**Kick-off: automatic transfer switch with controller, 100 A, four poles**

Clinics, pump rooms and small office blocks need one load fed from the mains, or from a standby generator when the mains fails. Installers want one wall-mounted unit that changes over, protects the cable and starts the generator.

What it must do:
- Carry 100 A at 400 V, 50 Hz, switching the neutral too. Break a 25 kA short circuit and withstand an 8 kV impulse, to IEC 60947.
- Hold 105 A, and trip on a lasting 130 A.
- Offer supply I, off and supply II, and keep its position without power.
- Never join the two supplies, even with a welded contact and 150 N on the hand tool. After a fault trip, never put the other supply onto that fault.
- Sense a supply outside 85 to 115 % of its voltage. Change over within 4 s of the command, on a supply as low as 85 %.
- Work by hand in a blackout, with at most 100 N.
- Last 5,000 changeovers.

Limits:
- 420 mm wide, 250 mm high, 140 mm deep; 6.5 kg, so that one person can hang it.
- 30 W of heat at full load, excluding the controller.
- Finger-safe (IP20) from the front. Everything is serviced from the front, with the unit on its wall.

It meets:
- four M8 bolts on 322 x 200 mm;
- 35 mm² cables with M8 lugs, 17 mm wide, at all incoming and outgoing terminals;
- an M6 ring for earth.

We expect 20,000 a year. We make low-voltage switchgear, and that volume pays for permanent tooling. One limit: our edge-breaking tumbler won't take a part as long as this unit.

## Design

### Two breakers, not two contactors

The unit must break 25 kA, trip on overload and keep its position without power. A pair of contactors does none of these alone: their coils drop out in a blackout, and each needs a breaker ahead of it. I use two four-pole breakers, one per supply, whose load terminals the installer links pole by pole.

The lug sets the pole. It is 17 mm wide, its pocket is at least 17.4 mm, and with a partition the pitch becomes 25 mm. A breaker is then 100 mm wide and 130 mm high. Two stacked breakers would be 260 mm high, over the 250 mm limit. Side by side, with 80 mm between them for the drive and an 86 mm controller at the right, they fit a plate 375 mm wide.

The plate is a hat section of 2 mm steel, whose 23 mm deep hollow carries the wires. Flat, it is about 262 x 375 mm and weighs about 1.5 kg. A third millimetre would add over 0.7 kg and use up the mass allowance.

### One crank that can't be in two places

With two motors, only an added interlock would keep both breakers from closing. Instead, one gear motor turns one crank pin, 25 mm from the shaft, through a slot in each of two sliders. Half of each slot is straight and half is an arc about the shaft. Turned one way, the pin lifts one slider by 25 mm while the arc holds the other at off. A rocker above the sliders is a second barrier.

The motor gives 2.5 N m at 10 rpm. At 85 % voltage that falls to 2.5 x 0.85² = 1.8 N m, against an estimated 1.2 N m to close a breaker. From one supply to the other is 180° at 60° a second, or 3.0 s.

The drive stacks up in depth. The motor is 57 mm long and hangs behind a frame 62 mm high, 1 mm clear of the deck. Disc, two sliders and socket crank follow about 1 mm apart, and the cover's face lies 96 mm over the deck. A hexagon key, stowed on the cover, turns the same shaft by hand. Two lugs on the bridge stop the socket crank, one at each end.

### Contacts that don't wait for the motor

If the slider moved the contacts directly, a 16 mm gap would open over 1.5 s, about 11 mm/s, and the arc would burn the tips. So the slider only moves a handle. The handle carries a spring over dead centre, and the spring throws a toggle and a crossbar with four contact arms.

The toggle hangs on a latched cradle. When the latch lets go, the contacts open even with the handle held. If a pole has welded, a pin on the handle meets the upper links. The handle then stays about 4.5° short of off and the crank about 30° short, so the other breaker can't close.

### Carrying 100 A and breaking 25 kA

The line bar is copper, 16 x 2.5 mm: 100 A / 40 mm² = 2.5 A/mm². It turns back under the contact, so that a fault current repels the arm before the toggle moves. The arc runs along the bar's end into ten steel plates, and its gas leaves through a vent plate, away from the operator.

Each phase's outgoing bar is nickel silver, necked to 12 mm, and heats a bimetal. The neck has 0.38 milliohm: 100² x 0.00038 = 3.8 W. An 8 mm neck would add 1.9 W a phase and use up the 30 W allowance. An armature beside the bimetal handles short circuits, at an estimated 1,000 A. The neutral has no trip element.

The breakers' cases, crossbars and trip bars are glass polyester (BMC). A thermoplastic would soften beside the arc.

### A controller that lives on either supply

Each supply has its own 2 A fuse and isolated 12 V module, so the controller runs on whichever is alive. Relays join the motor to one supply, and only for a run. Each direction relay is fed through the other breaker's alarm switch, so after a trip the motor can't close onto the fault. Both fuses face the front, and the leads have slack, so the controller lifts off before it is unplugged.

### What the volume asks of the shapes

Brackets, links, sliders and bars come from progressive or blanking dies. Most threads in thin sheet get a drawn collar. Holes that must line up across a folded part, or that lie close to a bend, are drilled or reamed after bending. Sliders, bridge, links and side plates are S355 strip; the plate and motor frame are DC01.

Cover, dial and controller housing are injection moulded in flame-retardant PC-ABS, with draft and slides for side openings. The disc and socket crank are sintered, because the crank, its bore and, on the disc, the cam then come from one pressing. Toggle studs and pins are cold headed, hardened and ground.

The base plate is too long for the tumbler, so its drawing calls for edges broken 0.25 mm wherever hands and cables reach.

We buy the motor, capacitor, switches, braids, displays, fuse holders, grommets, bushes and fasteners.

### Building it from the front

1. Braze the tips and braids; weld the trip elements to the outgoing bars.
2. Build crossbar, toggle and latch up with two side plates, rivet the frame pins, and add the trip bar and outgoing bars.
3. Lower that unit into the base over the line bars, screw it from behind, add the arc chutes and close the cover. Set the bimetals through three holes and plug them.
4. Screw the motor unit to the plate, set down both breakers at off, then add sliders, socket crank, bridge and dial.
5. Fit the front cover, then the controller, and test.

### Check against the brief

- **Size:** met, 375 x 220 x 121.3 mm over the socket, within 420 x 250 x 140 mm.
- **Mass:** met by estimate as drawn, 5.8 of 6.5 kg; the lock-out, connectors and terminal shrouds still to be added have to fit in the rest.
- **Bolts, lugs, earth:** met, with keyholes on 322 x 200 mm, 17.4 mm pockets for 17 mm lugs and an M6 earth screw. An M8 hexagon head is 13 / cos 30° = 15 mm over its corners, so a 13 mm eye would be 2 mm too small. The keyholes' eyes are 16 mm: the bolts go into the wall first, and one person hangs the unit on them.
- **Three positions, held without power:** met; the toggles and sliders stay where they are.
- **Changeover time:** to be tested. The drive takes 3.0 of the 4 s; relays and software must fit in the last second.
- **Working at 85 % voltage:** to be tested; the torque margin is 1.8 to 1.2.
- **Voltage sensing:** to be tested. The circuit is there, but the controller's software is still to be written.
- **Starting the generator:** to be tested. With the mains dead and the generator still at rest, the controller has no supply and no battery. So the start signal comes from a break contact: its relay is held in while the mains is good, and the contact closes as the relay drops out.
- **Hand force:** to be tested. The breaker needs 1.2 N m / 70 mm = 17 N, but the key also turns the motor's gearbox.
- **Heat:** to be tested; the estimate is 24 of 30 W. How warm the terminals get at 100 A has yet to be worked out.
- **105 and 130 A:** to be tested. The bimetals are set to 118 A, between the two.
- **25 kA:** to be tested.
- **8 kV:** to be tested. The tips open 16 mm, which leaves 10.6 mm of air by way of the arc plates, but the shortest air path between poles and to earth is an estimated 5.5 mm. That is under the 8 mm the standard lists for 8 kV, so an impulse test has to prove it; if it fails, that path must grow to 8 mm.
- **No transfer onto a fault:** met for the motor, by the wiring. Missed by hand: the key can turn a tripped breaker to off, which resets it, and go on to the other supply. The drive needs a lock-out, set by a trip, that holds the shaft at off against key and motor until it is released on purpose; its room has to be worked out. The model below lacks this lock-out, the plugs and sockets that front service needs and the terminal shrouds that IP20 needs, and all three hold up its release.
- **Supplies never joined:** met in normal use by slots and rocker. The forced case is to be tested. With a weld, 150 N on the key gives 150 x 70 / (25 x sin 30°) = 840 N at the slider. That puts about 1,000 N on each end of the 3 mm reset pin, 1.7 mm from the middle of its support: 640 MPa, close to what the core of a case-hardened pin can take. The yoke has no room for a thicker one, so this pin is of through-hardened bearing steel, which yields only above 1,500 MPa. The handle's plastic knob carries the same 840 N, and its stress has yet to be calculated, so this load path is the first to test.
- **5,000 changeovers:** to be tested. The braids bend on a radius of about one rope diameter, to keep the pole short. Whether their strands last is open; if they break, the loop must be wider.
- **IP20:** met by the breakers' fronts, whose 8.5 mm key slots stop the 12 mm test finger; the terminals stay open toward their cables. Missed once cables are on: the lugs' bare barrels stand out of the case, so terminal shrouds have to be added.
- **Front service:** met for the fuses, cover, breakers and controller. Missed for the motor and its position switches: they unscrew from the front, but their leads are tied down behind the deck. Both harnesses need a plug and socket in front of the deck, where they can be parted; the place for these beside the motor has to be worked out.

design.py (build123d, millimetres) builds the pieces and their assembly, and ends with product, the parts list, where each made piece names the folder of its shop programs. Its other words: bodies: what moves as one, the first standing still; joins: how the copies of a body hold; joints: a tree, each at 0 in the pose drawn; stops: copies that meet at the end of a range; loops: pins that close a linkage; followers: pushed along until they touch; springs: their two ends; cables: drawn only; order: each copy with the way it comes from, and how far; show: about six seconds of the product at work; stands: false if it is held, hung or bolted down; mounted: what a wall, door or bench holds; limbs: a latch, tab or flap that bends as part of its piece; yearly: how many are made in a year; spec: the ratings, loads, sizes and flows of such a product; drives: what moves each axis; tools: tool points with their payload; harnesses: wires and cables with their ends, holds and runs, cut to length. Part 1 of 4:

FILE: design.py
"""Four-pole automatic transfer switch, CB class, 400 V 100 A, with its controller. Both breakers stand at off.

Pieces are built lying on their backs: X to the right, Y up the wall, Z out from the deck toward the operator.
"""
import math

from build123d import *


def turned(point, angle, about=(0, 0)):
    """A point of a lever, given from its pivot, once the lever has turned by angle and its pivot lies at about."""
    c, s = math.cos(math.radians(angle)), math.sin(math.radians(angle))
    return (about[0] + c * point[0] - s * point[1], about[1] + s * point[0] + c * point[1])


def swung(point, angle, about):
    """Where a point gets to by turning about another."""
    return turned((point[0] - about[0], point[1] - about[1]), angle, about)


def shifted(places, by):
    return [(x + by[0], y + by[1]) for x, y in places]


def heading(a, b):
    return math.degrees(math.atan2(b[1] - a[1], b[0] - a[0]))


def grazing(a, b, r):
    """The heading from a that passes b at the distance r, on its left if r is positive."""
    return heading(a, b) + math.degrees(math.asin(r / math.dist(a, b)))


def elbow(a, first, b, second):
    """Where two links from a and from b meet, on the right of the line from a to b."""
    span = math.dist(a, b)
    spread = math.degrees(math.acos((first**2 + span**2 - second**2) / (2 * first * span)))
    return turned((first, 0), heading(a, b) - spread, a)


DRAFT, INSIDE_R, RIB_T, RIB_R = 0.6, 0.8, 1.2, 0.5  # of mouldings
SHUT_OFF = 4  # the lean of an opening in which the halves of a mould shut on each other
FILM = 0.2  # labels and flags
PRESS = 0.03  # a punched or sintered hole is this much under the pin that is pressed into it

# Base plate: X from its left edge, Y from its lower edge
PLATE_W, PLATE_H, PLATE_T, PLATE_BEND, PLATE_CORNER = 375, 220, 2, 1.5, 5
PLATE_BREAK = 0.25  # the cut edges that hands and cables meet are broken
DECK_DEPTH, DECK_H = 25, 178
MID = PLATE_H / 2
KEYHOLE_W, KEYHOLE_EYE, KEYHOLE_RUN = 10, 16, 21  # the eye passes an M8 hexagon head, 15 over its corners
KEYHOLES = [(x, y) for x in (16, 338) for y in (10, 210)]
EARTH_AT, EARTH_SCREW_L = (144.5, 9.5), 12  # the screw fills its nut over a lug of 16 mm2
EARTH_RISE, EARTH_BRIDGE = 7.2, (40, 15)  # it stays off the wall without one; the bridge is as long as that rise needs
GROMMET_Y, GROMMET_HOLE, GROMMET_D, GROMMET_LIP = 81, 6, 11.5, 1.5
NEUTRAL_HOLE_Y, NEUTRAL_HOLE = 66, 13
TIE_BRIDGE_AT, TIE_BRIDGE_DROP, TIE_BRIDGE = (5.5, 88.5), 3, (17, 8)  # pressed back at the left edge, for the installer's cable tie
TIE_MOUNTS = [(114, 147), (165, 36), (265, 36), (283, 150), (205, 104), (262, 104), (205, 80), (316, 84)]  # behind the deck
TIE_MOUNT_W, TIE_MOUNT_H = 19, 4.5
CLINCH_NUTS = {4: (7.9, 5.4, 2), 6: (11, 8.7, 4)}  # thread: body, hole and height
LOCK_WASHER_T = 0.9

# Breakers: X from the pole that has the handle, Y from the middle
BREAKER_X = (41.5, 221.5)
POLE_PITCH = 25
POLES = [POLE_PITCH * k for k in (-1, 0, 1, 2)]
PHASES, NEUTRAL = POLES[:3], POLES[3]
PARTITIONS = [x + POLE_PITCH / 2 for x in PHASES]
CASE_W, CASE_H, CASE_X, CASE_CORNER = 4 * POLE_PITCH, 130, POLE_PITCH / 2, 2
FLOOR, SEAM, SHOULDER, FACE, ESCUTCHEON = 3, 40, 57, 67, 72  # heights over the deck
FACE_H, ESCUTCHEON_W, ESCUTCHEON_H, ROOF, ESCUTCHEON_ROOF = 82, 27, 78, 3, 2.2
CHAMBER_W, CHAMBER_H, BAY_W = 20.7, 93.2, 22.8
POCKET_W, POCKET_L, NOTCH_W, NOTCH_Y = 17.8, 24, 8.5, 53  # takes a lug M8 of DIN 46235: 17 wide, and 10 beyond its hole
END_WALL_Y, PLUG_HOLE, PLUG_WALL = -45.45, 4, 1.6  # blanking plugs shut the setting holes in this wall, and the idle accessory cell
TERMINAL_Y, PAD_TOP, TERMINAL_SCREW_L = 56.5, 23, 20  # the screw fills its nut over two lugs of 35 mm2
MOUNT_X, MOUNT_Y = POLE_PITCH / 2, 56
MOUNTS = [(x, y) for y in (MOUNT_Y, -MOUNT_Y) for x in (-MOUNT_X, MOUNT_X)]
MOUNT_HOLES = [(x, y) for x in PARTITIONS for y in (MOUNT_Y, -MOUNT_Y)]
CHAMBERS, TERMINALS = [(x, 0) for x in POLES], [(x, y) for x in POLES for y in (TERMINAL_Y, -TERMINAL_Y)]
CASE_SCREWS, CASE_SCREW_SEAT = [(x, y) for x in (-33, 58) for y in (-18, 15)], 63
LAPS, LAP_T, LAP_H = [(21, 51), (-51, -38.5)], 1.4, 3  # where ribs of the cover enter the base's partitions
TOWER_L, TOWER_TOP = 8, 48  # the base's partitions rise round the mounting screws
WIRE_WAY_Y, WIRE_WAY_W, WIRE_EXIT_H, PIP_Y, PIP_Z = 1, 14, 5.5, 27, 50
CELL_POLES, CELL_W, CELL_L, CELL_Y, CELL_WALL = (POLES[3], POLES[0]), 20.2, 21, -1.3, 2  # accessory cells, walled off from the outer poles
CELLS, LID_T, LID_SCREWS = [(x, CELL_Y) for x in CELL_POLES], 1, [(0, -14), (0, 14)]
BACK_FILM_W, BACK_FILM_H, BACK_FILM_T = 98, 98, 0.5  # reaches 8 or more past the head of every live screw
SEAL_W, SEAL_H, SEAL_AT = 24, 16, (-53, 27.5)

# A pole, as (Y, Z)
BAR_T, BAR_W, BAR_BEND, BAR_CORNER, HEATER_W, BAR_END = 2.5, 16, 2, 1.5, 12, 64.5
LUG_HOLE, SHELF = 8.4, PAD_TOP - BAR_T  # for a cable lug M8; the base's shelf under a terminal
RISER_Y, LINE_RISER_Y, LOOP_Y, LOOP_END, LOAD_END = 42.75, 44.75, 24, 33, -22
RUNNER_W, RUNNER_END = 6, 39.5
LINE_SCREW_Y, LOAD_SCREW_Y, COLLAR_H = 32, -32.5, 1.6
LOOP_TOP = FLOOR + 2 * BAR_T + 2 * BAR_BEND
TIP_Y, TIP_L, TIP_T, FIXED_TIP_W = 28, 8, 1.5, 7
CROSSBAR_AT, JOURNAL_D, CARRIER_W, CLEVIS_W, OPENING = (-8, 19), 10, 9.3, 12.4, 28.6  # a carrier's width between the lower links, and round the arm's pin
CARRIER_NOSE, CARRIER_CREST, CARRIER_ROUND = [(18.5, 0), (20.3, 4.5)], (17.2, 6.3), 3  # the crest is the centre of the round that works the auxiliary switch
ARM_T, ARM_PIN_L, ARM_PIN, LINK_PIN = 5, 12, (3.5, -9), (16.4, 4.4)  # pins from the crossbar's axis, with the tips just touching
MOVING_TIP_AT = (TIP_Y - CROSSBAR_AT[0], LOOP_TOP + TIP_T - CROSSBAR_AT[1])
ARM_HEEL, ARM_TAIL, TAIL_SLOPE, ARM_HEAD = (-4.2, -5), (-5.2, -6.7), -45, 6
ARM_BELLY = [(1.1, -13, 3), (8, -13, 6), (17, -9.7, 10), (25, -8.7, 6), (30.5, MOVING_TIP_AT[1] + TIP_T, 2)]  # open, it is 11.4 from the line bar's loop
ARM_BACK = [(13.3, -4.3), (22.5, -3), (28, MOVING_TIP_AT[1] + TIP_T + ARM_HEAD)]
ARM_SWING = 19  # the wipe takes 3.7 degrees; the rest lets a fault current throw the tips 8.5 apart before the toggle has moved
CONTACT_SPRING_AT, CONTACT_SPRING = (10.5, -5.2), dict(wire=1, outer=5, coils=6, fitted=11.5, free=12.5)
HEEL_X, HEEL_W, HEEL_L = 17, 3.2, 12
HEEL_TOE = turned((-3, 0), -OPENING, (-HEEL_L, 0))
BRAID_D, BRAID_END = 4.4, (8.8, 5.5, 2.6)  # two ropes of 10 mm2 side by side; width, length and thickness of their compacted ends
BRAID_FOOT, BRAID_BEND = (LOAD_END - BRAID_END[1], FLOOR + BAR_T + BRAID_END[2]), 4.4
BRAID_ARCH = (BRAID_FOOT[0] + BRAID_D / 2 + BRAID_BEND, 19)  # the centre of their slack loop: 38 of free length take 5 of travel
BRAID_HEAD = turned(turned((0, -BRAID_END[2] / 2), TAIL_SLOPE, ARM_TAIL), OPENING, CROSSBAR_AT)
ARC_PLATES, ARC_PITCH, ARC_Z, ARC_T, ARC_W, ARC_Y, ARC_TAB = 10, 3, 15, 1.2, 16.6, (25, RUNNER_END), 6
VENT_T, VENT_Y, VENT_Z = 1.5, LINE_RISER_Y - BAR_T / 2 - 0.1, (FLOOR + BAR_T + BAR_BEND, SHOULDER - ROOF)  # its back covers the line bar's riser
CHEEK_T, CHEEK_Y = 1.5, (24.2, VENT_Y - VENT_T - 0.05)  # the cheeks keep a flue open between the plates and the vent plate
SENSING_T, SENSING_CRANK, SENSING_DROP, SLEEVE_Y, SLEEVE_D, SLEEVE_L = 0.8, 9.7, 4.5, 69, 7, 12  # the tab is cranked back, so that a lug lies flat over the sleeve
SLEEVE_Z, SLEEVE_CRIMP = PAD_TOP + SENSING_T / 2 - SENSING_DROP, 7.5
LEAD_D, MARKER_AT, MARKER_LEAN, MARKER_L = 2.3, (87.3, SLEEVE_Z - 4.9), 55, 7

# Toggle, as (Y, Z); its pivots and the latch's faces are greased
LINK_T, CRADLE_T, SIDE_T, LINK_W, PIN_D, PIN_HOLE, PIN_LEAD = 1.5, 1.2, 1.2, 7.5, 3, 3.1, 0.15
LOWER_X, CRADLE_X, UPPER_X, YOKE_X, SIDE_X = 4.8, 5.1, 6.4, 8.1, 9.7  # inner faces of the layers
STUD_D, STUD_HOLE, STUD_TENON, PIN_TENON, RIVET_SINK = 4, 4.1, 2.8, 2.2, 0.4  # studs and frame pins have shoulders, and are riveted flush into countersinks
CRADLE_AT, TOGGLE_AT, YOKE_AT = (14, 38.2), (1.8, 53.7), (2, 32)  # pivots; the toggle's with the cradle on its latch
UPPER_L, LOWER_L, TOGGLE_SWING, HANDLE_SWING = 21, 11, 34.2, 15  # the toggle stops 1 degree short of straight, so that the contact springs help to break it
WING = [(5, 9.2), (-0.6, 7.7)]  # the upper link's edge that faces the reset pin, along and across the link from its pivot
CRADLE_SWING, OVERTRAVEL, CRADLE_SINK = 24, 1.5, 2.3  # from the latch: up on a trip; down as the reset pin holds it at off; down to its stop pin
LOWER_HOLES = [(0, PIN_HOLE), (LOWER_L, PIN_D - PRESS)]  # place and size
KNEE_PIN_L, LINK_PIN_L, RESET_PIN_L = (2 * (x + LINK_T) for x in (UPPER_X, LOWER_X, YOKE_X))
SIDE_Y, SIDE_TOP, FORK_W, FOOT_W, FOOT_TOE, FOOT_SCREW_X, FOOT_COLLAR = (-35, 18.5), 61.5, JOURNAL_D + 0.8, 7, 2, 5, 1
FOOT_Y = [CROSSBAR_AT[0] + side * (FORK_W + FOOT_W) / 2 for side in (-1, 1)]
FOOT_SCREWS = [(side * FOOT_SCREW_X, y) for side in (-1, 1) for y in FOOT_Y]
RESET_PIN, YOKE_TOP, YOKE_BRIDGE = (12.3, 19.5), 33.5, 16  # from the yoke's pivot
HOOK_SLOT, HOOK_PIN_L, PRONG_T, PRONG_L, PRONG_SPAN, PRONG_GAP = (2.2, 9.8), 8, (3, 1.8), 4, 18, 10.5  # a prong's thickness at root and tip
HOOK_AT = (0, YOKE_TOP + math.sqrt(PIN_D**2 - HOOK_SLOT[0]**2) / 2)  # the spring snaps the toggle shut after 25 of the handle's 30 degrees, and open after 20
SHIELD_R, SHIELD_T, SHIELD_W, SHIELD_ANGLE, KNOB_R, KNOB_T, KNOB_W = 37.5, 1.8, 15, 39, 50, 7, 10
LINK_PIN_AT, TOGGLE_OFF = turned(LINK_PIN, OPENING, CROSSBAR_AT), swung(TOGGLE_AT, OVERTRAVEL, CRADLE_AT)
KNEE_AT = elbow(TOGGLE_OFF, UPPER_L, LINK_PIN_AT, LOWER_L)
UPPER_ANGLE = heading(TOGGLE_OFF, KNEE_AT)
FOLDED, STRAIGHT = UPPER_ANGLE - OVERTRAVEL, UPPER_ANGLE - OVERTRAVEL + TOGGLE_SWING  # the upper links at their two stops in the latched cradle
BACK_SWING, CLOSING = (heading(CROSSBAR_AT, LINK_PIN_AT) - heading(CROSSBAR_AT, elbow(CROSSBAR_AT, math.hypot(*LINK_PIN), turned((UPPER_L, 0), a, TOGGLE_AT), LOWER_L))
                       for a in (FOLDED, STRAIGHT))
TOGGLE_STOP = swung(CRADLE_AT, -STRAIGHT, TOGGLE_AT)[1] - TOGGLE_AT[1] - PIN_D / 2  # this edge of the upper link lands on the cradle's pin
KICKER_AT, KICKER_L = (14, 44.7), SIDE_X - UPPER_X - 0.1  # on a trip, once the tips have parted, the upper links strike these studs, which fold the toggle
RESET_AT = turned(RESET_PIN, HANDLE_SWING, YOKE_AT)
FLANK = [swung(RESET_AT, -OVERTRAVEL, CRADLE_AT), swung(turned(RESET_PIN, -HANDLE_SWING, YOKE_AT), CRADLE_SWING, CRADLE_AT)]  # the reset pin on the cradle: at off, and tripped
CRADLE_EAR = swung(FLANK[0], -heading(*FLANK), TOGGLE_AT)[1] - TOGGLE_AT[1] - PIN_D / 2
MAIN_WIRE, HOOK_PIN_AT = 1.6, turned(HOOK_AT, HANDLE_SWING, YOKE_AT)
SPRING_ANGLE = heading(KNEE_AT, HOOK_PIN_AT)
SPRING_FOOT, SPRING_TOP = (turned((side * (PIN_D + MAIN_WIRE) / 2, 0), SPRING_ANGLE, at) for side, at in ((-1, KNEE_AT), (1, HOOK_PIN_AT)))  # the middle of each hook's wire
MAIN_SPRING = dict(wire=MAIN_WIRE, outer=2 * LOWER_X - 1, coils=11, fitted=math.dist(SPRING_FOOT, SPRING_TOP), free=32)
HOOK_R = (MAIN_SPRING["outer"] - MAIN_WIRE) / 2

# Latch, as (Y, Z): the cradle's noses push it over as soon as the trip bar's catch stops propping its tongue, even with a friction of 0.6
LATCH_AT, LATCH_T, LATCH_W, LATCH_EAR = (-22.5, 47), 1.2, 2 * SIDE_X - 0.3, 3.3
LATCH_FACE, LATCH_SHOULDER, LATCH_TONGUE = -2.9, -3.8, -13.9  # from its pivot
TOE_L, TOE_BEND = 3.6, 10  # the tongue's end is bent back, so that it thrusts toward the trip bar's axis and doesn't wedge the catch down
TOE_AT = (LATCH_FACE - LATCH_T / 2, LATCH_TONGUE + TOE_L)
LATCH_LEAN, LATCH_REST, LATCH_SWING = 20, 23.5, 18  # on the catch; on the stop pin at off, 0.9 clear of the catch; from there back
HOLD_AT = turned((LATCH_FACE, LATCH_SHOULDER), LATCH_LEAN, LATCH_AT)
NOSE_SLOPE, NOSE_ROOT, NOSE_R, SKIRT_END = 35, 1.5, math.dist(HOLD_AT, CRADLE_AT) + 1, 24.5
CRADLE_BACK, CRADLE_BRIDGE = turned((2 * NOSE_ROOT, 0), NOSE_SLOPE, HOLD_AT), (2, 8)  # where its back begins, and the bridge along that
BACK_SLOPE = grazing(CRADLE_BACK, TOGGLE_AT, CRADLE_EAR)
STOP_PIN_AT = turned(turned(((LATCH_T + PIN_D) / 2, 1.4 - TOE_L), -TOE_BEND, TOE_AT), LATCH_REST, LATCH_AT)
COIL_PIN_AT, TIE_PIN_AT = (-30.5, 46), (-31.5, 52)
FRAME_PINS = [CRADLE_AT, STOP_PIN_AT, COIL_PIN_AT, TIE_PIN_AT]
SIDE_HOLES = [(YOKE_AT, STUD_TENON), (KICKER_AT, STUD_TENON), *[(at, PIN_TENON) for at in (LATCH_AT, *FRAME_PINS)]]
LATCH_WIRE, LATCH_COIL_R, LATCH_COILS, LATCH_PITCH, LATCH_PRELOAD = 0.7, 2.2, 5, 0.8, 50  # on a reset it drags the toe back over the catch
LATCH_LEG_AT = turned((LATCH_FACE - LATCH_T - LATCH_WIRE / 2, -7), LATCH_REST, LATCH_AT)
LATCH_LEGS = [(grazing(COIL_PIN_AT, LATCH_LEG_AT, -LATCH_COIL_R), round(math.sqrt(math.dist(COIL_PIN_AT, LATCH_LEG_AT)**2 - LATCH_COIL_R**2), 1)),
              (grazing(COIL_PIN_AT, TIE_PIN_AT, LATCH_COIL_R + (PIN_D + LATCH_WIRE) / 2), 6.5)]  # heading and length, on the latch and behind the tie pin
LATCH_WINDING = 360 * LATCH_COILS + LATCH_LEGS[1][0] - LATCH_LEGS[0][0] - 180

# Trip unit, as (Y, Z)
TRIP_AT, TRIP_D, TRIP_SWING, PADDLE_T = (-33, 32), 6, 10, 2.8
LOWER_PADDLE, UPPER_PADDLE = (0, -12.5), (-0.5, 10.3)  # the working face and the end of each, from the trip bar's axis
SETTING_AT, SETTING_L, SETTING_GAP = (1.5, 39.5), 8, 0.8  # the setting screw's X and Z; its gap when cold
CATCH_W, CATCH_T, CATCH_BOSS = 6.5, 1.2, (-3.8, 5.5)
CATCH_R = turned(turned((-LATCH_T / 2, 0.7 - TOE_L), -TOE_BEND, TOE_AT), LATCH_LEAN, LATCH_AT)[0] - TRIP_AT[0]  # it overlaps the latch's toe by 0.7
TRIP_ARM_X, TRIP_ARM_W, TRIP_ARM_T, ALARM_ARM_END = 7, 4.4, 2.8, -7.5  # X from the middle of a pole
TRIP_BUTTON_AT = (PHASES[2] + TRIP_ARM_X, -18)  # X and Y
TRIP_BUTTON_D, TRIP_BUTTON_COLLAR, TRIP_BUTTON_GUIDE, TRIP_BUTTON_TRAVEL = 3.8, (5.6, 2), 56, 2.6
BIMETAL_W, BIMETAL_T, BIMETAL_Z, BIMETAL_COLLAR = 12, 1.2, (8, 44.5), 1  # TB 20110 of DIN 1715, welded over its lowest 4: 0.013 mm a kelvin at the screw
BIMETAL_Y, BIMETAL_PIP = BAR_T / 2 - RISER_Y, (3, 0.6)
MAGNET_T, MAGNET_BEND, MAGNET_W, MAGNET_Z = 2, 1.5, 19, (9, 18)
LEAF_T, LEAF_W, LEAF_FORK, LEAF_TOP = 0.1, 12, 7, 18.5
RIVET_D, RIVET_HOLE, RIVETS = 1.6, 1.8, [(0, 12), (0, 16)]  # X and Z; the armature spring sits over the upper one's head
ARMATURE_AT, ARMATURE_Z, ARMATURE_SWING = (-31.25, 7.5), (9, 21.5), 13  # it runs free for 7 degrees, so its spring sets the current, and not the latch's friction
ARMATURE_SPRING_AT, ARMATURE_SPRING = (BIMETAL_Y + BIMETAL_T, RIVETS[1][1]), dict(wire=0.35, outer=4, coils=8, fitted=9, free=14.5)
TRIP_SPRING_AT, TRIP_SPRING = (NEUTRAL - TRIP_ARM_X, -18), dict(wire=0.35, outer=4, coils=7, fitted=9, free=12)  # X and Y

# Twin switch, in the cell on the motor's side of each breaker; X from the middle of its pole
CELL_SIDES, TWIN_W, TWIN_L, TWIN_SOCKET = (1, -1), CELL_W - 1, CELL_L - 1, (10, 4.6, 4.5)  # the socket takes a plug JST PH of 4 ways
PLUNGER_D, PLUNGER_L, PLUNGER_TRAVEL = 2.5, 10, (-1.5, 0.6)
CREST_AT = turned(CARRIER_CREST, OPENING, CROSSBAR_AT)
AUXILIARY_TIP = (0, CREST_AT[0], CREST_AT[1] + CARRIER_ROUND)  # pressed by the open crossbar
ALARM_TIPS = [(-side * TRIP_ARM_X, ALARM_ARM_END - 1, TRIP_AT[1] + TRIP_ARM_T) for side in CELL_SIDES]  # pressed by the trip bar at rest
PLUNGER_HOLES = [[AUXILIARY_TIP[:2], tip[:2]] for tip in ALARM_TIPS]

# Drive: X and Y from the shaft
SHAFT_X, THROW = sum(BREAKER_X) / 2, 90
REACH = SHAFT_X - BREAKER_X[0]
SHEET_T, SHEET_BEND, SHEET_COLLAR = 2, 1.6, 1.7
MOTOR_X, MOTOR_D, MOTOR_L, MOTOR_PITCH, MOTOR_SHAFT, MOTOR_FLAT = 12.5, 60, 57, 48, 8, 3
FRAME_W, FRAME_H, FRAME_TOP, FRAME_FEET = 76, 98, 62, 125
MOTOR_SPACER, MOTOR_TIP, MOTOR_THREAD = 2, 69.5, 9.5  # the spacers keep the gearbox clear of the switches' screws
MOTOR_FACE = FRAME_TOP - SHEET_T - MOTOR_SPACER
FRAME_SCREWS = [(MOTOR_X + x, y) for x in (-29, 29) for y in (-57, 57)]
MOTOR_SCREWS = [(MOTOR_X + x * MOTOR_PITCH / 2, y * MOTOR_PITCH / 2) for x in (-1, 1) for y in (-1, 1)]
DRIVE_WIRE_WAYS, DRIVE_WIRE_HOLE = [(32.5, -38), (32.5, 38)], 10
DECK_WAY, DECK_WAY_HOLE = (36, -34), 20  # the plugs of the motor unit pass its grommet
CAPACITOR, CAPACITOR_EAR = (37, 23, 13), 23.5
CAPACITOR_SEAT = Plane((MOTOR_X - 8, SHEET_T - FRAME_H / 2, 18), (1, 0, 0), (0, 1, 0))  # inside the frame's lower wall
CRANK_R, CRANK_PIN, ROLLER_D, SLOT_W = 25, 6, 9, 9.3
CAM_R, CAM_LIFT, CAM_NOSE, CAM_FLANK = 18, 2.7, 2, 18  # it cuts the motor at 87 degrees; the breaker has shut at 81
DISC_Z, CRANK_Z, SINTERED_PLAY = (FRAME_TOP + 0.5, 69, 72.7), (79.6, 82.8), 0.1
DISC_HUB, CRANK_HUB, CRANK_HOLE, ROLLER_BORE, ROLLER_L = 14.5, 11, CRANK_PIN + 2 * SINTERED_PLAY, CRANK_PIN + SINTERED_PLAY, 3.4
SLIDER_Z, SLIDER_Y, SLIDER_NOSE = (73.6, 76.6), (-35, 10), 36  # disc, sliders and socket crank pass each other at 1
BRACKET_W, BRACKET_Y, BRACKET_TOP, EAR_W, EAR_END = 39, 48.5, 90.8, 14, 62.5
ROD_X, ROD_Z, ROD_D, ROD_END, ROD_LEAD = 13, 85.8, 5.97, 4, 0.3  # rods, slots and rollers are greased
GUIDE_BORE, GUIDE_D, GUIDE_L, GUIDE_FLANGE, GUIDE_WALL = 6, 8, 4, 12, 1  # PTFE-lined bushes, ISO 3547
SLIDER_SPARE = 0.7  # at each end of the crank's stroke
SLIDER_END = BRACKET_Y - 1.5 * SHEET_T - GUIDE_WALL - SLIDER_SPARE
SLIDER_TABS = (-SLIDER_END, SLIDER_END - CRANK_R)
POSTS, POST_L = [(-10, 40), (-10, -40), (45, -41)], 22
BRIDGE_Z = FRAME_TOP + POST_L
STOP_Y, STOP_FOOT = (CRANK_PIN + 0.25, 15), CRANK_Z[0] + 0.3  # the bridge's two lugs
ROCKER_Y, ROCKER_REACH, ROCKER_W, ROCKER_PIN, ROCKER_SWING = 27.3, 46, 8, 4, 16
ROCKER_HOLE, ROCKER_TOP, ROCKER_GRIP, ROCKER_HEAD, ROCKER_GROOVE = ROCKER_PIN + 0.1, BRIDGE_Z - 0.1, -2 * SHEET_T - 0.2, (7, 1.3), (3.2, 0.65)
SWITCH_R, SWITCH_ROLLER, SWITCH_PITCH, SWITCH_T = CAM_R + 16.9, 6.3, 9.5, 6.4  # the crank passes their screws' heads wherever they are set
SWITCH_HINGE, SWITCH_TAGS, SWITCH_LIFT, SWITCH_SWING = (-8.6, 7.6), (-8, 0.8, 8), 12.5, 12.5
SWITCH_SLOT, SWITCH_SETTING, SWITCH_NUT = 2.2, 1.2, (16, 7, 1.5)  # each switch slides this far to and from the cam, and is set to act 5 degrees before the cam's nose
END_SWITCH_X = SWITCH_ROLLER - 0.8  # the end switches stand 2 degrees beyond their positions
SWITCHES = [Location((END_SWITCH_X, SWITCH_R, FRAME_TOP), (0, 0, 180)), Location((SWITCH_R, -SWITCH_ROLLER, FRAME_TOP), (0, 0, 90)),
            Location((END_SWITCH_X, -SWITCH_R, FRAME_TOP + SWITCH_T), (0, 180, 0))]  # I on, off, II on
SWITCH_SEATS = [Location((place.position.X, place.position.Y), turn) for place, turn in zip(SWITCHES, (0, 90, 0))]
SWITCH_HOLES = [(-SWITCH_PITCH / 2, 0), (SWITCH_PITCH / 2, 0)]
SWITCH_PRESSED = (0, 9.35, 0)
SWITCH_L, SWITCH_H, SWITCH_BACK = 19.8, 10.2, 2.9
SOCKET_D, SOCKET_AF, DIAL_HUB, DIAL_R, DIAL_TOP = 14, 8, 23, 39, 93.2

# Front cover: X and Y from the shaft
COVER_W, COVER_H, COVER_TOP, COVER_WALL, COVER_ROUND, COVER_EDGE = 257, 103, 96, 2, 7, 2
COVER_SCREW_Z, COVER_STEP_TOP = 67.5, FACE + 0.5
COVER_RIBS, SEAT_RIBS = [(-60, 0), (60, 0)], (-3.2, 3.2)  # across it, and beside each screw
LABEL_W, LABEL_H, WINDOW_W, WINDOW_H, WINDOW_Y, DIAL_HOLE = 143, 76, 12, 20, 25.5, 24.5
KEY_X, KEY_Z, KEY_Y, KEY_LEG, KEY_BEND, KEY_D, KEY_HEX = COVER_W / 2 + 7, 87.5, (-36, 42), 20, 9, 9, 10
CLIP_X, CLIP_Y, CLIP_H, CLIP_W, CLIP_WALL, CLIP_PEG = COVER_W / 2 - 0.3, 18.5, 36, 13, 2, 12
CLIP_FINGER, CLIP_ROOT, CLIP_BARB, CLIP_BARB_W = 12, 3, 0.4, 7  # the key goes in with about 25 N, and out with 16

# Controller: X and Y from the middle of its face
CONTROLLER_AT = (329, 111)
BOX_W, BOX_H, BOX_TOP, BOX_WALL, BOX_CORNER = 84, 161, 78, 2.2, 5
SPRUE_HOLE = 10  # in the deck, round the stub of the sprue in the middle of the case's back
BEZEL_W, BEZEL_H, BEZEL_TOP, BEZEL_CORNER, BEZEL_EDGE = 86, 164, 93, 7, 4.5
PANEL_W, PANEL_H, PANEL_Z = 75, 144, BEZEL_TOP - 0.3
BEZEL_UNDER = BEZEL_TOP - 2.5
GROOVE_X, GROOVE_W, GROOVE_TOP = 25, 6, 48
TOP_FIELD, TOP_FIELD_Z = 22, 35
MASK_W, MASK_H, MASK_Y, MASK_T = 71, 40, 42, 1.1
MASK_GATE, MASK_GATE_W, GATE_ROOM = (-3.5, MASK_Y - MASK_H / 2), 6, 1  # the stub of its gate lies in a pocket of the bezel, under the overlay
DISPLAY_W, DISPLAY_H, DISPLAY_T, DIGIT_PITCH = 33, 19.5, 7.2, 10.5
DISPLAYS = [(x, 50) for x in (-17, 17)]
STATUS_LAMPS = [(-32 + 19 * column, 37 - 6 * row) for row in range(3) for column in range(4)]
MIMIC_LAMPS = [(x, y) for x in (-20, 20) for y in (19.5, 4.5, -1.5)] + [(-31, -32), (-31, -37)]
BUTTON_PITCH, BUTTON_STEP, BUTTON_Y, BUTTON_W, BUTTON_H = 21.5, 14, -20, 10.5, 11
BUTTON_PLAY, TACT_TRAVEL = 0.4, 0.25  # a button runs free by the tolerances of bezel, button and switch
RED_BUTTONS, GREEN_BUTTON = [(-BUTTON_PITCH, BUTTON_Y), (BUTTON_PITCH, BUTTON_Y)], (0, BUTTON_Y)
DARK_BUTTONS = [(k * BUTTON_PITCH, BUTTON_Y - BUTTON_STEP) for k in (-1, 0, 1)] + [(0, BUTTON_Y - k * BUTTON_STEP) for k in (2, 3)]
BUTTONS = [*RED_BUTTONS, GREEN_BUTTON, *DARK_BUTTONS]
FUSES, FUSE_TAGS, FUSE_NECK, FUSE_FLAT = [(x, -61) for x in (-25, 25)], (3, 32), 12, 5.3
BOARD_T, BOARD_W, POWER_BOARD_H, DISPLAY_BOARD_H = 1.6, 74, 152, 146
POWER_BOARD_Z, DISPLAY_BOARD_TOP, TACT_H = 16, 84, 4.3
POWER_SCREWS = [(x, y) for x in (-32, 32) for y in (-71, 71)]
DISPLAY_SCREWS = [(-30, 67), (30, 67), (-30, -9), (30, -9), (-12, -47), (12, -47)]
BOX_SCREWS, DRIVER_WAY = [(x, side * y) for x, y in ((-33, 26), (20, 71)) for side in (-1, 1)], 9  # reached through notches in the power board
HEADERS = {"I": (-19, -60.2), "II": (-19, 60.2), "motor": (-27, 0), "switches": (27, -45)}
WINDOW_SIZES = [(22, 32, 2.5), (22, 32, 2.5), (17, 18, 0), (15, 15, 0)]  # width, height and offset: a sensing plug reaches 3.8 to the left of its pins and 11.2 to the right
PLUG_WINDOWS = [(wide, high, (x + offset, y)) for (x, y), (wide, high, offset) in zip(HEADERS.values(), WINDOW_SIZES)]
SIGNALS_Y, SIGNALS_Z, SIGNALS_WINDOW = 52, POWER_BOARD_Z + 7, (25, 13)  # the user's plug, in the right wall
FUSE_PLUGS, RIBBON_X, RIBBON_Y = [(-31, -52.4), (-31, 52.4)], (30, 11), -2  # the ribbon on the power board and on the display board

# The plugs' pins
SENSING_PINS = [{"C": 1, "B": 2, "A": 3, "N": 4}, {"N": 1, "A": 2, "B": 3, "C": 4}]
FUSE_PINS, MOTOR_PINS = {"L": 1, "A": 3}, {"RUN_I": 1, "RUN_II": 3, "N": 5}
SWITCH_PINS = ["+12V", "FREE_I", "FREE_II", "CLOSED_I", "CLOSED_II", "AT_OFF"]
RIBBON_PINS = ["DI_FIRE", "DI_READY", "DO_SUPPLY", "DO_START", "AI_A2", "AI_N2", "AI_B2", "AI_C2", "AI_A1", "AI_N1", "AI_B1", "AI_C1",
               "+3V3", "GND", "DI_AT_OFF", "DI_CLOSED_II", "DI_CLOSED_I", "DO_I", "DO_II", "+5V"]

DECK_SCREWS = shifted(FRAME_SCREWS, (SHAFT_X, MID)) + shifted(BOX_SCREWS, CONTROLLER_AT)
DECK = Location((0, -DECK_DEPTH, 0), (90, 0, 0))
BREAKERS = [DECK * Pos(x, MID) for x in BREAKER_X]
DRIVE, CONTROLLER = DECK * Pos(SHAFT_X, MID), DECK * Pos(*CONTROLLER_AT)

ON_FLOOR = (Align.CENTER, Align.CENTER, Align.MIN)
HANGING = (Align.CENTER, Align.CENTER, Align.MAX)
CUT = Mode.SUBTRACT


# Sketches and features that many pieces share

def oblong(w, h, at=(0, 0), r=0):
    with BuildSketch() as sketch:
        with Locations(at):
            RectangleRounded(w, h, r) if r else Rectangle(w, h)
    return sketch.sketch


def discs(d, *places):
    with BuildSketch() as sketch:
        with Locations(*(places or [(0, 0)])):
            Circle(d / 2)
    return sketch.sketch


def hexagon(flats, rotation=0):
    with BuildSketch() as sketch:
        RegularPolygon(flats / 2, 6, major_radius=False, rotation=rotation)
    return sketch.sketch


def repeated(shape, places):
    with BuildSketch() as sketch:
        with Locations(*places):
            add(shape)
    return sketch.sketch


def outline(points, r=0):
    """A polygon with corners of radius r; a third number gives a corner a radius of its own."""
    if sum(a[0] * b[1] - a[1] * b[0] for a, b in zip(points, [*points[1:], points[0]])) < 0:
        points = points[::-1]
    with BuildSketch() as sketch:
        Polygon(*[p[:2] for p in points], align=None)
        for p in points:
            if radius := p[2] if len(p) > 2 else r:
                fillet(sketch.vertices().sort_by_distance((p[0], p[1], 0))[0], radius)
    return sketch.sketch


def folded(path, t, r):
    """The edge view of a strip of thickness t that is bent along the middle line path, with inside radius r."""
    left, right = [], []
    for k, p in enumerate(path):
        before = heading(path[k - 1], p) if k else heading(p, path[1])
        turn = (heading(p, path[k + 1]) - before + 180) % 360 - 180 if 0 < k < len(path) - 1 else 0
        aside = t / 2 / math.cos(math.radians(turn / 2))
        left.append((*turned((0, aside), before + turn / 2, p), turn and (r if turn > 0 else r + t)))
        right.append((*turned((0, -aside), before + turn / 2, p), turn and (r + t if turn > 0 else r)))
    return outline(right + left[::-1])


def pad(sketch, start, end, draft=0, mode=Mode.ADD, plane=Plane.XY):
    """Extrudes a sketch from one height over the plane to another; with draft it narrows on the way."""
    foot = Plane(plane.offset(start).origin, z_dir=plane.z_dir * (end - start))
    solids = extrude(plane.offset(start) * sketch, abs(end - start), dir=foot.z_dir, mode=Mode.PRIVATE).solids()
    if draft:
        solids = [solid.draft(solid.faces().sort_by(Axis(foot.origin, foot.z_dir))[1:-1], foot, draft) for solid in solids]
    add(solids, mode=mode)


def across(sketch, width, x=0, mode=Mode.ADD):
    """Extrudes a side view, drawn as (Y, Z), over a width about x."""
    extrude(Plane.YZ.offset(x - width / 2) * sketch, width, dir=(1, 0, 0), mode=mode)


def ring(outside, bore, length):
    with BuildPart() as part:
        Cylinder(outside / 2, length, align=ON_FLOOR)
        Cylinder(bore / 2, length, align=ON_FLOOR, mode=CUT)
    return part.part


def tapped_collar(at, d, z, t, height, plane=Plane.XY):
    """A collar drawn up from a sheet that lies on z, and tapped through."""
    pad(discs(d + abs(t), at), z + t, z + t + height, plane=plane)
    pad(discs(d, at), z, z + t + height, mode=CUT, plane=plane)


def mirrored(edge):
    """The whole of an outline that is given on the right of its middle line."""
    return outline(edge + [(-x, *rest) for x, *rest in edge[::-1]])


# Frame

def lanced_bridge(face, span, width, rise, edge_break):
    """A strip that is slit along both sides and pressed out of that face of the plate."""
    mitre = PLATE_T / 2 * math.tan(math.radians(45 / 2))
    for foot, depth, mode in ((span / 2 + mitre, 0, Mode.ADD), (span / 2 - mitre, -PLATE_T, CUT)):
        with BuildPart(mode=Mode.PRIVATE) as hump:
            pad(mirrored([(foot, depth), (foot - rise, depth + rise, 1)]), -width / 2, width / 2, plane=Plane.XZ)
            if edge_break and mode != CUT:
                chamfer(hump.edges().filter_by(Plane.XZ) - hump.edges().group_by(Axis.Z)[0], edge_break)
        add(face * hump.part, mode=mode)


def make_base_plate(edge_break=PLATE_BREAK):
    wall, deck, web = PLATE_T / 2 - DECK_DEPTH, -PLATE_T / 2, (DECK_H - PLATE_T) / 2
    flange = PLATE_T - DECK_DEPTH
    with BuildPart() as plate:
        path = [(0, wall), (MID - web, wall), (MID - web, deck), (MID + web, deck), (MID + web, wall), (PLATE_H, wall)]
        across(folded(path, PLATE_T, PLATE_BEND), PLATE_W, PLATE_W / 2)
        corners = plate.edges().filter_by(Axis.Z).group_by(Axis.Y)
        chamfer(corners[0] + corners[-1], PLATE_CORNER)
        ends, sides = plate.faces().sort_by(Axis.X), plate.faces().sort_by(Axis.Y)
        rim = [ends[0], ends[-1], sides[0], sides[-1], *plate.faces().group_by(SortBy.AREA)[0]]
        if edge_break:
            chamfer([e for face in rim for e in face.edges() if not math.isclose(e.length, PLATE_T)], edge_break)
        with BuildSketch(Plane.XY.offset(flange)):  # keyholes for M8 bolts
            with Locations(*shifted(KEYHOLES, (KEYHOLE_RUN / 2, 0))):
                SlotCenterToCenter(KEYHOLE_RUN, KEYHOLE_W)
            with Locations(*shifted(KEYHOLES, (KEYHOLE_RUN, 0))):
                Circle(KEYHOLE_EYE / 2)
        with BuildSketch():
            with Locations(*[(x, MID) for x in BREAKER_X]):
                with Locations(*[(x, GROMMET_Y) for x in POLES]):
                    Circle(GROMMET_HOLE / 2)
                with Locations((NEUTRAL, NEUTRAL_HOLE_Y)):
                    Circle(NEUTRAL_HOLE / 2)
            with Locations(*shifted([DECK_WAY], (SHAFT_X, MID))):
                Circle(DECK_WAY_HOLE / 2)
            for wide, high, at in PLUG_WINDOWS:  # the plugs follow the controller through these as it is lifted off
                with Locations(*shifted([at], CONTROLLER_AT)):
                    RectangleRounded(wide + 4, high + 4, 4)
            with Locations(CONTROLLER_AT):
                Circle(SPRUE_HOLE / 2)
        extrude(amount=-PLATE_T, mode=CUT)
        if edge_break:
            chamfer([e for face in plate.faces() for wire in face.inner_wires() for e in wire.edges()], edge_break)
        lanced_bridge(Plane((*EARTH_AT, flange)), *EARTH_BRIDGE, EARTH_RISE, edge_break)  # keeps the earth screw's clinch nut off the wall
        lanced_bridge(Plane((*TIE_BRIDGE_AT, -PLATE_T), (0, 1, 0), (0, 0, -1)), *TIE_BRIDGE, TIE_BRIDGE_DROP, edge_break)
        pad(discs(CLINCH_NUTS[6][1], EARTH_AT), 0, -DECK_DEPTH, mode=CUT)
        for x in BREAKER_X:  # the holes of the clinch nuts keep their square edges
            pad(discs(CLINCH_NUTS[4][1], *shifted(MOUNTS, (x, MID))), 0, -PLATE_T, mode=CUT)
        for at in DECK_SCREWS:
            tapped_collar(at, 4, 0, -PLATE_T, -SHEET_COLLAR)
        if edge_break:  # the collars stand in the wire way
            lips = [face for face in plate.faces().filter_by(Plane.XY) if math.isclose(face.center().Z, -PLATE_T - SHEET_COLLAR)]
            chamfer([lip.outer_wire().edge() for lip in lips], edge_break)
    return plate.part


def make_grommet(hole=GROMMET_HOLE, outside=GROMMET_D, bore=LEAD_D):
    with BuildPart() as grommet:
        pad(discs(outside), 0, GROMMET_LIP)
        pad(discs(hole + 2.8), -PLATE_T, -PLATE_T - GROMMET_LIP)
        rims = grommet.edges().filter_by(GeomType.CIRCLE).sort_by(Axis.Z)
        fillet([rims[0], rims[-1]], 1.2)
        Cylinder(hole / 2, PLATE_T, align=HANGING)
        Hole(bore / 2)
    return grommet.part


def make_tie_mount():
    with BuildPart() as mount:
        pad(oblong(TIE_MOUNT_W, TIE_MOUNT_W, r=2), 0, 1.5)
        pad(oblong(9, 9), 1.5, TIE_MOUNT_H)
        pad(oblong(4, 9), 1.5, 3.2, mode=CUT)  # the tie's way
    return mount.part


def make_motor_frame():
    foot, top, wall = SHEET_T / 2, FRAME_TOP - SHEET_T / 2, (FRAME_H - SHEET_T) / 2
    with BuildPart() as frame:
        path = [(-FRAME_FEET / 2, foot), (-wall, foot), (-wall, top), (wall, top), (wall, foot), (FRAME_FEET / 2, foot)]
        across(folded(path, SHEET_T, SHEET_BEND), FRAME_W, MOTOR_X)
        pad(discs(4.5, *FRAME_SCREWS), 0, SHEET_T, mode=CUT)
        for d, places in ((4.5, MOTOR_SCREWS), (14.2, [(0, 0)]), (4.3, POSTS), (DRIVE_WIRE_HOLE, DRIVE_WIRE_WAYS)):
            pad(discs(d, *places), FRAME_TOP, FRAME_TOP - SHEET_T, mode=CUT)
        with BuildSketch(Plane.XY.offset(FRAME_TOP)):
            with Locations(*SWITCH_SEATS), Locations(*SWITCH_HOLES):
                SlotCenterToCenter(2 * SWITCH_SETTING, SWITCH_SLOT, rotation=90)
        extrude(amount=-SHEET_T, mode=CUT)
        pad(discs(4.5, (-CAPACITOR_EAR, 0)), 0, -SHEET_T, mode=CUT, plane=CAPACITOR_SEAT)
    return frame.part


def make_label(w, h):
    with BuildPart() as label:
        pad(oblong(w, h, r=1), 0, FILM)
    return label.part


def make_warning_label():
    return make_label(FRAME_W - 2, 36)


def make_seal_label():
    return make_label(SEAL_W, SEAL_H)


# Front cover and hand key

def cover_body(inset):
    with BuildPart() as body:
        pad(oblong(COVER_W - 2 * inset, COVER_H - 2 * inset), SHOULDER, COVER_TOP - inset, DRAFT)
        fillet(body.edges().filter_by(Axis.X).group_by(Axis.Z)[-1], COVER_ROUND - inset)
        ends = body.faces().sort_by(Axis.X)
        fillet([e for e in ends[0].edges() + ends[-1].edges() if e.center().Z > SHOULDER + 1], INSIDE_R if inset else COVER_EDGE)
    return body.part


def cover_openings(margin=0):
    return discs(DIAL_HOLE + margin) + oblong(WINDOW_W + margin, WINDOW_H + margin, (0, WINDOW_Y), 2)


def cover_step():
    """Both ends step over the breakers' raised faces, as (Y, Z)."""
    half, top = FACE_H / 2 + 0.5, COVER_STEP_TOP
    return mirrored([(half + (top - SHOULDER) * math.tan(math.radians(SHUT_OFF)), SHOULDER), (half, top, 5.5)])


def make_front_cover():
    under = COVER_TOP - COVER_WALL
    with BuildPart() as cover:
        add(cover_body(0))
        add(cover_body(COVER_WALL), mode=CUT)
        for x in (-REACH, REACH):
            for side in (-1, 1):  # ribs that bear on the rod brackets
                rib = outline([(side * (BRACKET_Y + y), z) for y, z in ((0, under - 1.5), (0.3, SHOULDER + 5), (1.6, SHOULDER + 5), (1.2, under - 1.5))])
                for aside in SEAT_RIBS:
                    across(rib, RIB_T, x + aside)
            for ear in (-MOUNT_X, MOUNT_X):  # the brackets' ears pass under the rim
                pad(oblong(EAR_W + 0.6, COVER_H + 2, (x + ear, 0)), SHOULDER, SHOULDER + SHEET_T + 0.3, 3, CUT)
            pad(discs(4.5, (x, COVER_SCREW_Z)), -COVER_H, COVER_H, mode=CUT, plane=Plane.XZ)
        pad(repeated(oblong(RIB_T, COVER_H - 2 * COVER_ROUND - 2, r=RIB_R), COVER_RIBS), under, under - 3, DRAFT)
        fillet(cover.edges(Select.LAST).group_by(Axis.Z)[-1], RIB_R)
        across(cover_step(), COVER_W + 2, mode=CUT)
        pad(oblong(LABEL_W + 0.6, LABEL_H + 0.6, r=4.3), COVER_TOP, COVER_TOP - FILM, mode=CUT)
        pad(cover_openings(), COVER_TOP, under, mode=CUT)
        across(discs(10, (KEY_Y[1], KEY_Z)), 6, COVER_W / 2, CUT)  # takes the hand key's short leg
        across(discs(3.1, (CLIP_Y - CLIP_PEG, KEY_Z), (CLIP_Y + CLIP_PEG, KEY_Z)), 6, COVER_W / 2, CUT)  # for the clip's pegs
    return cover.part


def make_front_label():
    with BuildPart() as label:
        pad(oblong(LABEL_W, LABEL_H, r=4) - cover_openings(), 0, FILM)
    return label.part


def barb_window(side):
    """The tapered steel that forms a barb comes through the clip's back"""
    length = KEY_X - CLIP_X + 2.7
    with BuildPart(mode=Mode.PRIVATE) as window:
        pad(oblong(8.8, 3.4, (0, side * KEY_D / 2)), 0, length, SHUT_OFF, plane=Plane.YZ)
        pad(oblong(CLIP_H, KEY_D + 0.5), 0, length, DRAFT, Mode.INTERSECT, Plane.YZ)
    return window.part


def make_key_clip():
    """X from the cover's end, Z from the key's axis. The middle finger of each leaf springs over the key."""
    gap, key = KEY_D / 2, KEY_X - CLIP_X
    with BuildPart() as clip:
        pad(outline([(0, -CLIP_H / 2), (CLIP_W, -CLIP_H / 2, 9), (CLIP_W, CLIP_H / 2, 9), (0, CLIP_H / 2)]), -gap - CLIP_WALL, gap + CLIP_WALL)
        pad(oblong(CLIP_H, 2 * (gap + CLIP_WALL)), 0, CLIP_W, DRAFT, Mode.INTERSECT, Plane.YZ)
        pad(oblong(CLIP_H + 2, 2 * gap + 0.25), CLIP_W, CLIP_WALL - 0.2, DRAFT, CUT, Plane.YZ)
        fillet(clip.edges(Select.LAST).filter_by(Axis.Y).group_by(Axis.X)[0], RIB_R)
        pad(oblong(CLIP_FINGER, RIB_T, r=RIB_R), 1, key - gap - 0.05, DRAFT, plane=Plane.YZ)  # the key lies on this rib
        fillet(clip.edges(Select.LAST).group_by(Axis.X)[0], RIB_R)
        for side in (-1, 1):
            pad(oblong(1.5, 20, (side * CLIP_FINGER / 2, 0)), CLIP_W, CLIP_ROOT, DRAFT, CUT, Plane.YZ)
            fillet(clip.edges(Select.LAST).filter_by(Axis.Z).group_by(Axis.X)[0], RIB_R)
            pad(outline([(3, side * 14), (1.2, side * CLIP_H / 2), (3, side * CLIP_H / 2)]), -gap, gap, mode=CUT)  # room for the key's bend
            add(barb_window(side), mode=CUT)
            barb = [(key + 2.2, side * (gap + 0.3)), (key + 2.7, side * (gap - CLIP_BARB)), (key + 3.2, side * (gap - CLIP_BARB)), (CLIP_W, side * (gap + 0.3))]
            pad(outline(barb), -CLIP_BARB_W / 2, CLIP_BARB_W / 2, plane=Plane.XZ)
            with Locations((6, side * CLIP_FINGER, gap + CLIP_WALL + 6.2)):
                Sphere(7, mode=CUT)  # thumb dimples
        pad(discs(3, (-CLIP_PEG, 0), (CLIP_PEG, 0)), 0, -COVER_WALL, plane=Plane.YZ)
    return clip.part


def make_hand_key():
    with BuildPart() as key:
        with BuildLine() as path:
            FilletPolyline((0, KEY_Y[0]), (0, KEY_Y[1]), (-KEY_LEG, KEY_Y[1]), radius=KEY_BEND)
        sweep(Plane.XZ.offset(-KEY_Y[0]) * discs(KEY_D), path.line)
        chamfer(key.faces().sort_by(Axis.Y)[0].edges() + key.faces().sort_by(Axis.X)[0].edges(), 0.5)
        pad(Pos(KEY_Y[1], 0) * (discs(2 * KEY_D) - hexagon(SOCKET_AF)), -KEY_LEG, KEY_HEX - KEY_LEG, mode=CUT, plane=Plane.YZ)  # hexagon 8 as ISO 2936
    return key.part

def make_dial():
    foot = BRIDGE_Z + 3.2
    with BuildPart() as dial:
        pad(discs(2 * DIAL_R) & oblong(2 * DIAL_R + 2, DIAL_R + 10, (0, DIAL_R / 2 - 4)), DIAL_TOP - 2, DIAL_TOP)
        pad(discs(DIAL_HUB), DIAL_TOP - 2, COVER_TOP, 1)
        fillet(dial.edges().group_by(Axis.Z)[-1], 0.6)
        pad(discs(DIAL_HUB - 3.4), DIAL_TOP - 2, COVER_TOP - 1.8, 1, CUT)  # cored
        pad(discs(SOCKET_D + 3.4), COVER_TOP - 1.8, foot, 1)
        pad(discs(SOCKET_D - 0.15) - oblong(2, 1.8, (SOCKET_D / 2 + 0.3, 0)), foot, COVER_TOP, mode=CUT)  # keyed to the socket, and caught between bush and cover
        pad(discs(SOCKET_D + 0.14), foot, COVER_TOP - 2, DRAFT, CUT)
    return dial.part


def make_flag():
    return make_label(WINDOW_W + 4, WINDOW_H + 3.5)


# Breaker case

def case_plan():
    x0, x1, y, c = CASE_X - CASE_W / 2, CASE_X + CASE_W / 2, CASE_H / 2, CASE_CORNER
    return outline([(x0 + c, -y), (x1 - c, -y), (x1, c - y), (x1, y - c), (x1 - c, y), (x0 + c, y), (x0, y - c), (x0, c - y)])


def bay_plan():
    """The side plates of the toggle stand in this widening of their pole."""
    return oblong(BAY_W, SIDE_Y[1] - SIDE_Y[0] + 1, (0, sum(SIDE_Y) / 2))


def barrier_grooves(play=0):
    """Phase barriers slide into the ends of the partitions."""
    return repeated(oblong(2.8 + play, 6 + play), [(x, side * CASE_H / 2) for x in PARTITIONS for side in (-1, 1)])


def laps(play=0):
    """They keep arc gas and creeping current out of the next pole"""
    return Sketch() + [oblong(LAP_T + play, y1 - y0 + play, (x, (y0 + y1) / 2), 0.5) for x in PARTITIONS for y0, y1 in LAPS]


def vent_ledges(y):
    """In both corners of each chamber's line end, from y on: the vent plate stands on the low ones and leans on the high ones"""
    end = CHAMBER_H / 2 + 1
    return repeated(oblong(2.8, end - y), [(x + side * (BAR_W / 2 + 1.9), (y + end) / 2) for x in POLES for side in (-1, 1)])


def seat(at, d):
    """A journal's seat in a partition, open toward the seam."""
    r, lean = d / 2 + 0.1, (SEAM - at[1]) * math.tan(math.radians(DRAFT))
    return discs(2 * r, at) + outline([(at[0] - r, at[1]), (at[0] + r, at[1]), (at[0] + r + lean, SEAM), (at[0] - r - lean, SEAM)])


def end_wedges():
    """The steel round the mouths of the terminal pockets: above the shelf it drafts the base's ends the other way"""
    draft, lean = ((SEAM - SHELF) * math.tan(math.radians(angle)) for angle in (DRAFT, SHUT_OFF))
    half, foot = (POLES[-1] - POLES[0] + POCKET_W) / 2, CASE_H / 2 - draft
    with BuildPart(mode=Mode.PRIVATE) as wedges:
        for side in (-1, 1):
            across(outline([(side * foot, SHELF), (side * (foot + lean), SEAM), (side * (foot - draft), SEAM)]), CASE_W, CASE_X)
        pad(Pos(CASE_X, 0) * mirrored([(half, SHELF), (half + lean, SEAM)]), -CASE_H, CASE_H, mode=Mode.INTERSECT, plane=Plane.XZ)
    return wedges.part
